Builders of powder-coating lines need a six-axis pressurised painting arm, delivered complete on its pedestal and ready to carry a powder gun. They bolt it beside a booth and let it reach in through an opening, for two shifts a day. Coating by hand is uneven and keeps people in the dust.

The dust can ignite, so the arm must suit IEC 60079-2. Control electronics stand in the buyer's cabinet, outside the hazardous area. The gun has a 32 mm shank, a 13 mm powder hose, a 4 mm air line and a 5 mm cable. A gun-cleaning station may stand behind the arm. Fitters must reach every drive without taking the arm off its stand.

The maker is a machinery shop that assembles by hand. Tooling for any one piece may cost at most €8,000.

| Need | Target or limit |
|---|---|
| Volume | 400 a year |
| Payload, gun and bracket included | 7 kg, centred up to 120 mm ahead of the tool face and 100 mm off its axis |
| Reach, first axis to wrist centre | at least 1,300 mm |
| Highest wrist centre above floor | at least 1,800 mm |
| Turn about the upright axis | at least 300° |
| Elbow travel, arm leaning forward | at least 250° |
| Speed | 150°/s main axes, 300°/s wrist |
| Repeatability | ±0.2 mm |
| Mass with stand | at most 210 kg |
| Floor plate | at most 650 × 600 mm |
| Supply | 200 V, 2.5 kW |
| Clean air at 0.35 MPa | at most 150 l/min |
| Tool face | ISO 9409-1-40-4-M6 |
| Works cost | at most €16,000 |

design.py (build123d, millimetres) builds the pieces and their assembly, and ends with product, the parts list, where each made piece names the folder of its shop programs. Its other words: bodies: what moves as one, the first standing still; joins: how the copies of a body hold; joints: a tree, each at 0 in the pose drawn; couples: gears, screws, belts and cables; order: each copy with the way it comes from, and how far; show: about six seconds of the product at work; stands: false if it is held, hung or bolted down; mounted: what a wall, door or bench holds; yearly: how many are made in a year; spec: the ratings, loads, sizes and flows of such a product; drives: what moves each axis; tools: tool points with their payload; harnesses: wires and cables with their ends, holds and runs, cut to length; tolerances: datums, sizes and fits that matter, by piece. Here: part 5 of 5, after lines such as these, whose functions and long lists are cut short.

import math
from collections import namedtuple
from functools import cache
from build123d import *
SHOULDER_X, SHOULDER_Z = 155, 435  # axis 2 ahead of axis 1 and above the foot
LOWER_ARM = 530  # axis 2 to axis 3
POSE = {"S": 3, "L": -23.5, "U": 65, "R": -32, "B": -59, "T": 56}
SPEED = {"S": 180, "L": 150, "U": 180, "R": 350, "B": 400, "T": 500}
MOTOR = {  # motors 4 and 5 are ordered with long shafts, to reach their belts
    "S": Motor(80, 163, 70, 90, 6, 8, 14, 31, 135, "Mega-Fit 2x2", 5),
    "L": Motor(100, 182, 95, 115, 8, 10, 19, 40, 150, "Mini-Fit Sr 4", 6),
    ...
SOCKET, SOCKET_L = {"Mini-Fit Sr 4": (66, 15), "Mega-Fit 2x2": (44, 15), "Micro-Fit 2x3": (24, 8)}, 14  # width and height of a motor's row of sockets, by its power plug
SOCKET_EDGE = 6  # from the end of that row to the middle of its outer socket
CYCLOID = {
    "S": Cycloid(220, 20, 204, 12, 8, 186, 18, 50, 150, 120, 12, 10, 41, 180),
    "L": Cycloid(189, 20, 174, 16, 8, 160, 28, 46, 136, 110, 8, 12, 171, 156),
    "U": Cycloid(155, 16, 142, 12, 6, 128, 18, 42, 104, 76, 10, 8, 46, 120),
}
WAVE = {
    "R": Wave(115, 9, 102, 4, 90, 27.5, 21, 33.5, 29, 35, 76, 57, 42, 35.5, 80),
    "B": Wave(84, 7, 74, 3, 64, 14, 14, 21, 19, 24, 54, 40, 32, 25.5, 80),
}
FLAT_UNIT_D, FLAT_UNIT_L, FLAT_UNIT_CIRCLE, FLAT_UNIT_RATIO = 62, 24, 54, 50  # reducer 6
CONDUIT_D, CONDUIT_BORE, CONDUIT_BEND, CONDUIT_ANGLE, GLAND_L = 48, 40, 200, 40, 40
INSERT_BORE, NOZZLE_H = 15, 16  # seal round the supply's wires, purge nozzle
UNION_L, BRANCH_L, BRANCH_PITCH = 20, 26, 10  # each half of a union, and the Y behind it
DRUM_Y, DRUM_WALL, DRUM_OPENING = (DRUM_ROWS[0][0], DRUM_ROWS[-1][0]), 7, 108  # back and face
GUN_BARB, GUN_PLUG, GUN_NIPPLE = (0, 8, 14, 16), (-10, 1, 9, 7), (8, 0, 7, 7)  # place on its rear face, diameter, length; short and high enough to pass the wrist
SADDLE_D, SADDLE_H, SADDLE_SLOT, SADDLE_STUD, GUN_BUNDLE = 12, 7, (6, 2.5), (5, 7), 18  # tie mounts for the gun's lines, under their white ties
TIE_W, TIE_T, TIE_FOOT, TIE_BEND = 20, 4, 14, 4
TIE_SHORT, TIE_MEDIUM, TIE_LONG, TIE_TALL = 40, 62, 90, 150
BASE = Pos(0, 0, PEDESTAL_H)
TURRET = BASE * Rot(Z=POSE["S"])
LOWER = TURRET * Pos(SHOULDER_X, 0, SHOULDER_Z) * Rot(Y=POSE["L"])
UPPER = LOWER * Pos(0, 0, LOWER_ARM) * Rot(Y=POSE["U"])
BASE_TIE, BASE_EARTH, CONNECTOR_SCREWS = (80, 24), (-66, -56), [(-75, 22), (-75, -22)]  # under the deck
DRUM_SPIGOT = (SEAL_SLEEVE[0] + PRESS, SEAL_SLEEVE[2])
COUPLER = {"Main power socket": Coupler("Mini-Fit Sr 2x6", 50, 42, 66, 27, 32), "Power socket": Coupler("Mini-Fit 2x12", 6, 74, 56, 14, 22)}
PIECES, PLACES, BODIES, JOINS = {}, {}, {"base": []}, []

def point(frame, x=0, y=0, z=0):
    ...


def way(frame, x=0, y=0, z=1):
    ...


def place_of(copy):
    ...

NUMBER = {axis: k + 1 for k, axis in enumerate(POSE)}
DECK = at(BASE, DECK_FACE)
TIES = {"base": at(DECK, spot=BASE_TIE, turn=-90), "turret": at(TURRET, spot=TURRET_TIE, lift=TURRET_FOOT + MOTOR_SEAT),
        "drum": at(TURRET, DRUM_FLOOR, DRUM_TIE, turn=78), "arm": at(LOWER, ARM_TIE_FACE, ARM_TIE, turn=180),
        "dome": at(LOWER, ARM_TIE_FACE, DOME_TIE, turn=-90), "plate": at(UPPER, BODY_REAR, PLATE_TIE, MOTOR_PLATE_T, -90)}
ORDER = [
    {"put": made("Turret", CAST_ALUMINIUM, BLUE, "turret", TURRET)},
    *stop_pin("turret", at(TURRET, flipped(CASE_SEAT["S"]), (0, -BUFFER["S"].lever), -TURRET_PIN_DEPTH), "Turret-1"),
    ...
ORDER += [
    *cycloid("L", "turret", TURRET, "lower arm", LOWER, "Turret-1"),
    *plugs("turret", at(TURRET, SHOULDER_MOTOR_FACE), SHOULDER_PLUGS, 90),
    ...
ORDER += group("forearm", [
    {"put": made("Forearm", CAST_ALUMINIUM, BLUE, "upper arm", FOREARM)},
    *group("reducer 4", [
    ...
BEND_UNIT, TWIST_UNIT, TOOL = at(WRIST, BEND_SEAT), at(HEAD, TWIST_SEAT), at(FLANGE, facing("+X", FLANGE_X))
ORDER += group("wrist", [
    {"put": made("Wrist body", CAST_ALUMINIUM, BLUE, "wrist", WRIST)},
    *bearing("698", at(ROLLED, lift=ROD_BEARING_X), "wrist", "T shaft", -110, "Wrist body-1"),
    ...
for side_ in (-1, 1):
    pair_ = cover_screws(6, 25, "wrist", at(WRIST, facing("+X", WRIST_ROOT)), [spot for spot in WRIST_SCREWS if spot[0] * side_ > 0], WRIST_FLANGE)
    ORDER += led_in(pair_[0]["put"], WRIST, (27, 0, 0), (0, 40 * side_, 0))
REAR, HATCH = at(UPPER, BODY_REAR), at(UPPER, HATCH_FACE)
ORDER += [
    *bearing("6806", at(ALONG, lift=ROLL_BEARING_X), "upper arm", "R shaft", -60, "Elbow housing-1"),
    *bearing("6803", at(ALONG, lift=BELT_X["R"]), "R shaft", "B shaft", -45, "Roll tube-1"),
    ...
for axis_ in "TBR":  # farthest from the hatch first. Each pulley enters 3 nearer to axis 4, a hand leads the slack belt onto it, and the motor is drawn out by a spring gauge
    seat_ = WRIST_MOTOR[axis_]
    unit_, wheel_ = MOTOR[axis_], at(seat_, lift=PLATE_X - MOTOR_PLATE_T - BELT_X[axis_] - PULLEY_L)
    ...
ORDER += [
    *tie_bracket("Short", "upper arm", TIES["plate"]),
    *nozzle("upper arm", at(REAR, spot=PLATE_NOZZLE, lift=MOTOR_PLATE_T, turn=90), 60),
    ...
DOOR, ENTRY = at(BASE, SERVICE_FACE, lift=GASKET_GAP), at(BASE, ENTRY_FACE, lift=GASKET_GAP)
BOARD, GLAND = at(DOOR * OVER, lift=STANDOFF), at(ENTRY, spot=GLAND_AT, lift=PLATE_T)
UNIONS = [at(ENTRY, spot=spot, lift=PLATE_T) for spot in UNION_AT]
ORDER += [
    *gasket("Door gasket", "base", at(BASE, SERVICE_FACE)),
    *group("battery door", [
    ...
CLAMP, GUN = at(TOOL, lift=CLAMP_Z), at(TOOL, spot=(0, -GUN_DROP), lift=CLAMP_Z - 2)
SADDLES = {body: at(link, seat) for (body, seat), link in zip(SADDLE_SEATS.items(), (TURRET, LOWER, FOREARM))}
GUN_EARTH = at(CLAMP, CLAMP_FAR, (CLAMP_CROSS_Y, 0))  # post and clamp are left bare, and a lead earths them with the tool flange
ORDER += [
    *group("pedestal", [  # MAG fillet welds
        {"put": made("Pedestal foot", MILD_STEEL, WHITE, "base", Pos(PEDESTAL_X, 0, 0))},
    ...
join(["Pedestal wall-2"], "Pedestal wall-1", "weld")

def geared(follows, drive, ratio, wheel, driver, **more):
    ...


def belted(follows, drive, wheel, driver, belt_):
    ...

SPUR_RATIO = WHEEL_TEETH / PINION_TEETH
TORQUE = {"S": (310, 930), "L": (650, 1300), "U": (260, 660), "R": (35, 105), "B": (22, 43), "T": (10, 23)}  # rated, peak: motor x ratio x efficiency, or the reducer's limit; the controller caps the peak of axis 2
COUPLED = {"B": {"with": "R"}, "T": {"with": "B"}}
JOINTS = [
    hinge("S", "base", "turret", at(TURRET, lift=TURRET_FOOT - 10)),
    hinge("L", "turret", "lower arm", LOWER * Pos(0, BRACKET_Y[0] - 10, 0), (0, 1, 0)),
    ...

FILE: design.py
COUPLES = [
    geared("S input", "S", CYCLOID["S"].ratio, "Reducer 1 input-1", "Reducer 1 carrier-1", unit=True),
    geared("S rotor", "S input", -SPUR_RATIO, "Pinion-1", "Centre gear-1"),
    geared("L rotor", "L", CYCLOID["L"].ratio, "Reducer 2 input gear-1", "Reducer 2 carrier-1", unit=True),
    geared("U input", "U", -CYCLOID["U"].ratio, "Reducer 3 input-1", "Reducer 3 carrier-1", unit=True),
    geared("U rotor", "U input", -SPUR_RATIO, "Pinion-2", "Centre gear-2"),
    geared("R shaft", "R", -WAVE["R"].ratio, "Reducer 4 input-1", "Reducer 4 output-1", unit=True),
    belted("R rotor", "R shaft", "Plain pulley 44T bore 14-1", "Pulley 44T bore 30-1", "Belt 228-1"),
    geared("B input", "B", -WAVE["B"].ratio, "Reducer 5 input-1", "Reducer 5 output-1", unit=True),
    belted("B idler", "B input", "Plain pulley 40T bore 8-1", "Bend input pulley-1", "Belt 450-1"),
    geared("B shaft", "B idler", 1, "Mitre gear 28T bore 17-1", "Mitre gear 28T bore 8-1"),
    belted("B rotor", "B shaft", "Plain pulley 28T bore 8-3", "Pulley 28T bore 17-1", "Belt 153-1"),
    geared("T input", "T", -FLAT_UNIT_RATIO, "Reducer 6 wave generator-1", "Reducer 6 output-1", unit=True),
    geared("T cross", "T input", -1, "Mitre gear 20T bore 8-3", "Mitre gear 20T bore 8-4"),
    belted("T idler", "T cross", "Plain pulley 28T bore 8-1", "Pulley 28T bore 8-1", "Belt 336-1"),
    geared("T shaft", "T idler", 1, "Mitre gear 20T bore 8-1", "Mitre gear 20T bore 8-2"),
    belted("T rotor", "T shaft", "Plain pulley 28T bore 8-2", "Pulley 28T bore 8-2", "Belt 153-2"),
]


# ================================================================ wiring
# The cabinet holds the breaker, each rail's fuse, the six servo amplifiers and the stop circuit:
# stop button, gate, enabling switch and purge monitor drop its contactors and the brakes.
# 200 V three-phase, an amplifier for each motor: 5.7, 8.3, 4.4, 1.6, 1.3 and 0.9 A and three times that at peak, by the supply's power cables, the two couplers and the arm's wires U, V, W, PE.
# The large coupler takes motors 1 to 3, the small one the wrist motors and all brakes.
# 24 V, the cabinet's brake relays: 0.5 A at most for each brake, by the same way (BK+, BK-).
# 5 V, the cabinet's encoder supply, 0.9 A, trimmed at the board's test point: by the signal cable to the battery board, whose cell backs it with 3.6 V;
# from there a screened cable to each encoder, with a data pair to its amplifier. Each screen has a pin at both ends, and is earthed in the cabinet.
# Purge air, 0.35 MPa: from one union by two hoses to nozzles in the dead ends, under the rear cover and behind motor 2. Their 110 l/min flow back past the
# other motors and the board, and leave by the second union for the purge panel's flow switch and valve. As that shuts, the panel changes over to its second
# regulator, which holds the arm 0.01 MPa over the booth. Should it fail or the exhaust be kinked, the relief valve passes the whole flow below 0.03 MPa.
# The harness is greased and tied with axes 1 to 3 at mid travel, so that each twists it equally both ways.
PHASE_WIRE = {"S": (16, 5.7), "L": (16, 8.3), "U": (16, 4.4), "R": (22, 1.6), "B": (22, 1.3), "T": (22, 0.9)}  # AWG, amps
POWER_CORES = {"U": "red", "V": "white", "W": "blue", "PE": "green-yellow", "BK+": "brown", "BK-": "black"}
ENCODER_CORES = {"+5V": "red", "GND": "black", "BAT-": "grey", "BAT+": "orange", "D+": "blue", "D-": "white"}
AXIS_GROUPS = ("SLU", "RBT")  # each has a plug on the board


def encoder_nets(axis):
    return [f"{axis}_{core}" if core[0] == "D" else core.replace("BAT-", "GND") for core in ENCODER_CORES]


BOARD_PLUGS = {"J1": ["+5V_IN", "GND", *(net for axis in "ULSTBR" for net in encoder_nets(axis)[4:]), "+5V_IN", "GND", "GND", "GND"],  # screens: J1.17, and pins 19 to 21 of J2 and J3
               **{f"J{k + 2}": [net for axis in axes for net in encoder_nets(axis)] + ["GND"] * (4 + 2 * k) for k, axes in enumerate(AXIS_GROUPS)}}
TIE_COPY = dict(zip(TIES, ("Long tie bracket-1", "Medium tie bracket-1", "Short tie bracket-1", "Short tie bracket-2", "Tall tie bracket-1", "Short tie bracket-3")))


def conduit_at(angle):
    return GLAND * Pos(0, -CONDUIT_BEND, GLAND_L) * Rot(X=angle) * Pos(0, CONDUIT_BEND, 0)


def tie(name, bundle, height, along=(0, 1, 0)):
    return {"tie": TIE_COPY[name], "at": point(TIES[name], TIE_FOOT + bundle / 2, 0, height), "along": way(TIES[name], *along)}


def motor_plug(axis, by, side):
    unit, case = MOTOR[axis], f"Motor {NUMBER[axis]} case-1"
    (width, height), frame = SOCKET[unit.plug], place_of(case)
    return {"on": case, "by": by, "at": point(frame, (unit.square + height) / 2, side * (width / 2 - SOCKET_EDGE), unit.socket), "out": way(frame, z=-1), "row": way(frame, 0, 1, 0),
            "keyed": "numbered sleeve, and the length of its branch"}


def coupler_plug(k, side):
    """The large housing takes its crimped contacts after they are threaded."""
    name, unit = list(COUPLER.items())[k]
    frame = place_of(f"{name}-1")
    return {"on": f"{name}-1", "by": unit.plug, "at": point(frame, z=unit.depth / 2 * side), "out": way(frame, z=side), "row": way(frame, 1, 0, 0), "fitted_in_place": k == 0}


def points(frame, *spots):
    return [point(frame, *spot) for spot in spots]


def power_pins():
    """Axis, core, colour, plug and pin on the motor, coupler, and pin on that. The three large motors have a plug of their own for the brake."""
    rows = ([], [])
    for axis in POSE:
        for pin, (core, colour) in enumerate(POWER_CORES.items(), 1):
            brake = axis in CYCLOID and pin > 4
            rows[brake or axis not in CYCLOID].append((axis, core, colour, f"brake {axis}.{pin - 4}" if brake else f"motor {axis}.{pin}"))
    return [(*row, k, far) for k in (0, 1) for far, row in enumerate(rows[k], 1)]


def power_wire(axis, core, colour, start, end):
    awg, amps = (24, 0.5) if core[0] == "B" else PHASE_WIRE[axis]
    return ["PE" if core == "PE" else f"{axis}_{core}", start, end, f"AWG{awg} PTFE flex 600 V {colour}", 0 if core == "PE" else amps]


def tied(*via):
    return {"via": list(via), "cover": "ties"}


def fitting(copy, height, x=0):
    return {"on": copy, "by": "fitting", "at": point(place_of(copy), x, 0, height), "out": way(place_of(copy))}


ARM_HARNESS = {
    "name": "Arm", "after": "@battery door",
    "ends": {**{f"power {k}": coupler_plug(k, -1) for k in (0, 1)}, **{f"signal {k}": {"board": "Battery board-1", "ref": f"J{k + 2}"} for k in (0, 1)},
             **{f"motor {axis}": motor_plug(axis, MOTOR[axis].plug, 0 if axis in CYCLOID else 1) for axis in POSE},
             **{f"brake {axis}": motor_plug(axis, "Micro-Fit 2x1", 1) for axis in CYCLOID}, **{f"encoder {axis}": motor_plug(axis, "Nano-Fit 2x4", -1) for axis in POSE},
             **{f"air {k}": fitting("Air branch-1", BRANCH_L, (k - 1.5) * BRANCH_PITCH) for k in (1, 2)}, **{f"purge {k}": fitting(f"Purge nozzle-{k}", NOZZLE_H) for k in (1, 2)}},
    "holds": {"base": tie("base", 21, TIE_LONG - 10), "turret": tie("turret", 22, TIE_MEDIUM - 10), "drum": tie("drum", 16, TIE_SHORT - 10), "arm": tie("arm", 16, TIE_SHORT - 10),
              "dome": tie("dome", 14, TIE_TALL - 14, (0, 0, 1)), "plate": tie("plate", 14, 14, (0, 0, 1)),
              "fork 1": {"at": point(BASE, 95, 78, 48), "along": way(BASE, -1, 0, 0)}, "fork 2": {"at": point(TURRET, 72, -10, 285), "along": way(TURRET, 0, 1, 0)}},
    "runs": [tied("fork 1", 135, point(BASE, 132, 40, 44), "base"),
             ["base", 498, *points(BASE, (16, 0, 60), (0, 0, 125), (0, 0, 235)), point(TURRET, 9, -12, 284), "turret"],  # the wires lie loose where they twist
             tied("turret", 253, *points(TURRET, (10, -86, 312), (4, -100, 350), (20, -109, 387), (30, -142, 390), (55, -158, 390)), "drum"),
             ["drum", 450, point(TURRET, 140, -158, 416), *points(LOWER, (0, -105, 18), (0, -91, 80), (-10, -75, 220)), "arm"],
             tied("arm", 375, *points(LOWER, (-50, -105, 430), (-55, -150, 480), (-48, -198, 515), (-22, -218, 536)), "dome"),
             ["dome", 516, point(LOWER, 0, -30, LOWER_ARM), *points(UPPER, (-2, 40, -2), (14, 78, 19), (48, 78, 55), (86, 70, 105), (66, 68, 140)), "plate"],
             ["fork 1", 165, point(BASE, 24, 68, 54), "signal 0"], ["fork 1", 225, *points(BASE, (10, 56, 50), (-44, 85, 54)), "signal 1"],  # with slack to draw the door out
             *[tied("fork 1", length, *points(BASE, (20, 62, z), (-22, 20, z)), f"power {k}") for k, (length, z) in enumerate(((194, 70), (204, 44)))],
             *[["fork 1", 340, *points(BASE, (-80, 70, z), (-160, 30, z + 8)), f"air {k}"] for k, z in ((1, 46), (2, 38))],
             tied("turret", 150, *points(TURRET, (24, -78, 292), (60, -72, 284)), "fork 2"),
             *[run for end, side in (("brake", 1), ("motor", 0), ("encoder", -1)) for run in (
                 tied("fork 2", 260, *points(TURRET, (35, 68, 280), (-40, 64, 300)), f"{end} S"),
                 tied("fork 2", 270, *points(TURRET, (70, 52, 312), (118, 70, 360), (148, 110, 375)), f"{end} L"),
                 ["arm", 105, point(LOWER, -8, -90, 410), f"{end} U"])],
             *[run for end, side in (("motor", 1), ("encoder", -1)) for run in (
                 ["plate", 105, point(REAR, 11 * side, -36, 66), f"{end} R"], ["plate", 85 - 5 * side, f"{end} B"], ["plate", 87 + 2 * side, f"{end} T"])],
             ["plate", 195, *points(REAR, (-6, -62, 62), (16, -62, 88), (37, -62, 62)), "purge 2"],
             ["fork 2", 330, *points(TURRET, (78, 46, 306), (134, 56, 356), (188, 76, 372), (218, 88, 408)), "purge 1"]],
    "wires": [power_wire(axis, core, colour, f"power {k}.{far}", pin) for axis, core, colour, pin, k, far in power_pins()],
    "cables": [*({"kind": "6x0.14 screened robot cable, twisted pairs", "d": 4.4, "from": f"signal {k}", "to": f"encoder {axis}",
                  "cores": [[net, str(6 * j + pin), str(pin), colour, 0.15] for pin, (net, colour) in enumerate(zip(encoder_nets(axis), ENCODER_CORES.values()), 1)]
                  + [["GND", str(19 + j), "7", "screen", 0]]}
                 for k, axes in enumerate(AXIS_GROUPS) for j, axis in enumerate(axes)),
               *({"kind": "PU hose 6x4", "d": 6, "from": f"air {k}", "to": f"purge {k}"} for k in (1, 2))],
}
SUPPLY_HARNESS = {
    "name": "Supply", "after": "@cable entry",
    "ends": {**{f"power {k}": coupler_plug(k, 1) for k in (0, 1)}, "signal": {"board": "Battery board-1", "ref": "J1"},
             "earth": {"on": "Earth screw-1", "by": "ring M6", "at": point(DECK, *BASE_EARTH), "out": way(BASE, -1, 0, 0), "row": way(DECK)},
             "cabinet": {"by": "open", "at": point(conduit_at(CONDUIT_ANGLE + 8)), "out": way(conduit_at(CONDUIT_ANGLE + 8), z=-1)}},
    "holds": {"gland": {"by": "Gland insert-1", "at": point(GLAND, z=-4), "along": way(GLAND)}},  # potted with resin between the wires; the insert is drawn with one bore
    "runs": [tied("cabinet", 220, point(conduit_at(CONDUIT_ANGLE / 2)), "gland"), *[tied("gland", length, f"power {k}") for k, length in enumerate((85, 105))],
             ["gland", 350, *points(BASE, (-160, 40, 92), (-80, 62, 78), (-16, 80, 60)), "signal"], ["gland", 175, point(BASE, -135, 35, 105), "earth"]],
    "wires": [*(power_wire(axis, core, colour, f"cabinet.{12 * k + far}", f"power {k}.{far}") for axis, core, colour, _, k, far in power_pins()),
              ["PE", "cabinet.37", "earth.1", "6 mm2 flex green-yellow"]],
    "cables": [{"kind": "16x0.25 screened cable, twisted pairs", "d": 8, "from": "cabinet", "to": "signal",
                "cores": [[net, str(40 + pin), str(pin), ("black", "white")[pin % 2], 0.5] for pin, net in enumerate(BOARD_PLUGS["J1"][:16], 1)] + [["GND", "57", "17", "screen", 0]]}],
}
AIR_LINES = [{"name": name, "ends": {"union": fitting(f"Air union-{k}", UNION_L), "panel": {"by": "open", "at": point(UNIONS[k - 1], 0, -40, 190), "out": way(ENTRY, 0, 0.2, -1)}},
              "runs": [["union", 178, "panel"]], "cables": [{"kind": f"{colour} PU hose 10x6.5", "d": 10, "from": "panel", "to": "union"}]}
             for k, name, colour in ((1, "Purge air", "red"), (2, "Exhaust air", "black"))]


def gun_end(copy, x, y, _, length):
    return {"on": copy, "by": "fitting", "at": point(GUN, x, y, -length), "out": way(GUN, z=-1)}


def white_ties(*via):
    return {"via": list(via), "cover": "white ties"}


# One loop of slack for each of axes 1, 2 and 3, and one for the wrist. As with any tool, the program keeps the gun off the wrist and does not wind its lines round the head.
GUN_LINES = {
    "name": "Gun lines",
    "ends": {"barb": gun_end("Gun hose barb-1", *GUN_BARB), "nipple": gun_end("Gun air nipple-1", *GUN_NIPPLE), "plug": {**gun_end("Gun cable plug-1", *GUN_PLUG), "by": "mould"},
             "earth": {"on": "Gun earth screw-1", "by": "ring M4", "at": point(GUN_EARTH), "out": way(GUN, z=-1), "row": way(GUN_EARTH)},
             "feeder": {"by": "open", "at": [-170, -320, 12], "out": [-0.5, -1, 0]}},
    "holds": {"fork": {"at": point(GUN, 0, 7.5, -32), "along": way(GUN)}, "eye": {"tie": "Eye bolt-1", "at": point(TURRET, 18, -155, 450), "along": way(TURRET, -0.2, 0.4, 1)},
              **{name: {"tie": f"Hose saddle-{k}", "at": point(place, z=SADDLE_H + GUN_BUNDLE / 2), "along": way(place, 1, 0, 0)} for k, (name, place) in enumerate(SADDLES.items(), 1)}},
    "runs": [["fork", 16, "barb"], ["fork", 30, "nipple"], ["fork", 28, "plug"], ["fork", 47, "earth"],
             white_ties("feeder", 1230, *points(TURRET, (-230, -480, -288), (-110, -560, -280), (0, -430, -190), (30, -280, -10), (22, -205, 160)), "turret"),
             white_ties("turret", 147, point(TURRET, 18, -165, 395), "eye"),
             white_ties("eye", 860, *points(TURRET, (25, -20, 550), (5, 135, 600), (-95, 160, 720), (-140, 25, 805)), "lower arm"),
             white_ties("lower arm", 795, *points(TURRET, (-85, -190, 1020), (85, -175, 1035), (230, -105, 980), (350, -20, 895)), "upper arm"),
             white_ties("upper arm", 910, *points(TURRET, (600, 145, 720), (635, 300, 645), (590, 330, 490), (580, 165, 460)), "fork")],
    "wires": [["PE", "feeder.4", "earth.1", "1.5 mm2 flex green-yellow"]],
    "cables": [{"kind": "white PE powder hose 13x10", "d": 13, "from": "feeder", "to": "barb"}, {"kind": "white PU hose 4x2.5", "d": 4, "from": "feeder", "to": "nipple"},
               {"kind": "black gun cable 3x0.75 flex", "d": 5, "from": "feeder", "to": "plug", "amps": 1}],
}
HARNESSES = [ARM_HARNESS, SUPPLY_HARNESS, *AIR_LINES, GUN_LINES]
TOLERANCES = {"Cable duct": {"features": [{"at": [SHOULDER_X + DRUM_SPIGOT[0] / 2, DRUM_Y[0] + DRUM_SPIGOT[1] / 2, SHOULDER_Z], "size": "h7"}]}}  # keeps the seal sleeve tight

product = {
    "name": "Six-axis painting robot arm",
    "yearly": 400,
    "pieces": PIECES,
    "bodies": BODIES,
    "joins": JOINS,
    "joints": JOINTS,
    "couples": COUPLES,
    "drives": [{"joint": axis, "by": [f"Motor {n} case-1", f"Motor {n} rotor-1"], "rated": TORQUE[axis][0], "peak": TORQUE[axis][1],
                "speed": SPEED[axis], "brake": True, **COUPLED.get(axis, {})} for axis, n in NUMBER.items()],
    "tools": [{"on": "Tool flange-1", "at": point(TOOL), "payload_kg": 7}],
    "harnesses": HARNESSES,
    "tolerances": TOLERANCES,
    "order": ORDER,
    "show": [
        {"move": {"S": -25, "L": 30, "U": -55, "R": 20, "B": 25, "T": -20}, "seconds": 1.3},
        {"move": {"S": 30, "L": 30, "U": -55, "R": 50, "B": 30, "T": -50}, "seconds": 1.3},
        {"move": {"S": 30, "L": 45, "U": -45, "R": -20, "B": 10, "T": 10}, "seconds": 0.8},
        {"move": {"S": -30, "L": 45, "U": -45, "R": 90, "B": 105, "T": 60}, "seconds": 1.4},
        {"move": {"S": -10, "L": 15, "U": -30, "R": 30, "B": -48, "T": -20}, "seconds": 1},
        {"move": {"S": 0, "L": 0, "U": 0, "R": 0, "B": 0, "T": 0}, "seconds": 0.7},
    ],
    "stands": False,
    "mounted": ["Pedestal foot-1"],
    "spec": {"grams": 168000, "watts": 2500, "volts": 200},
}
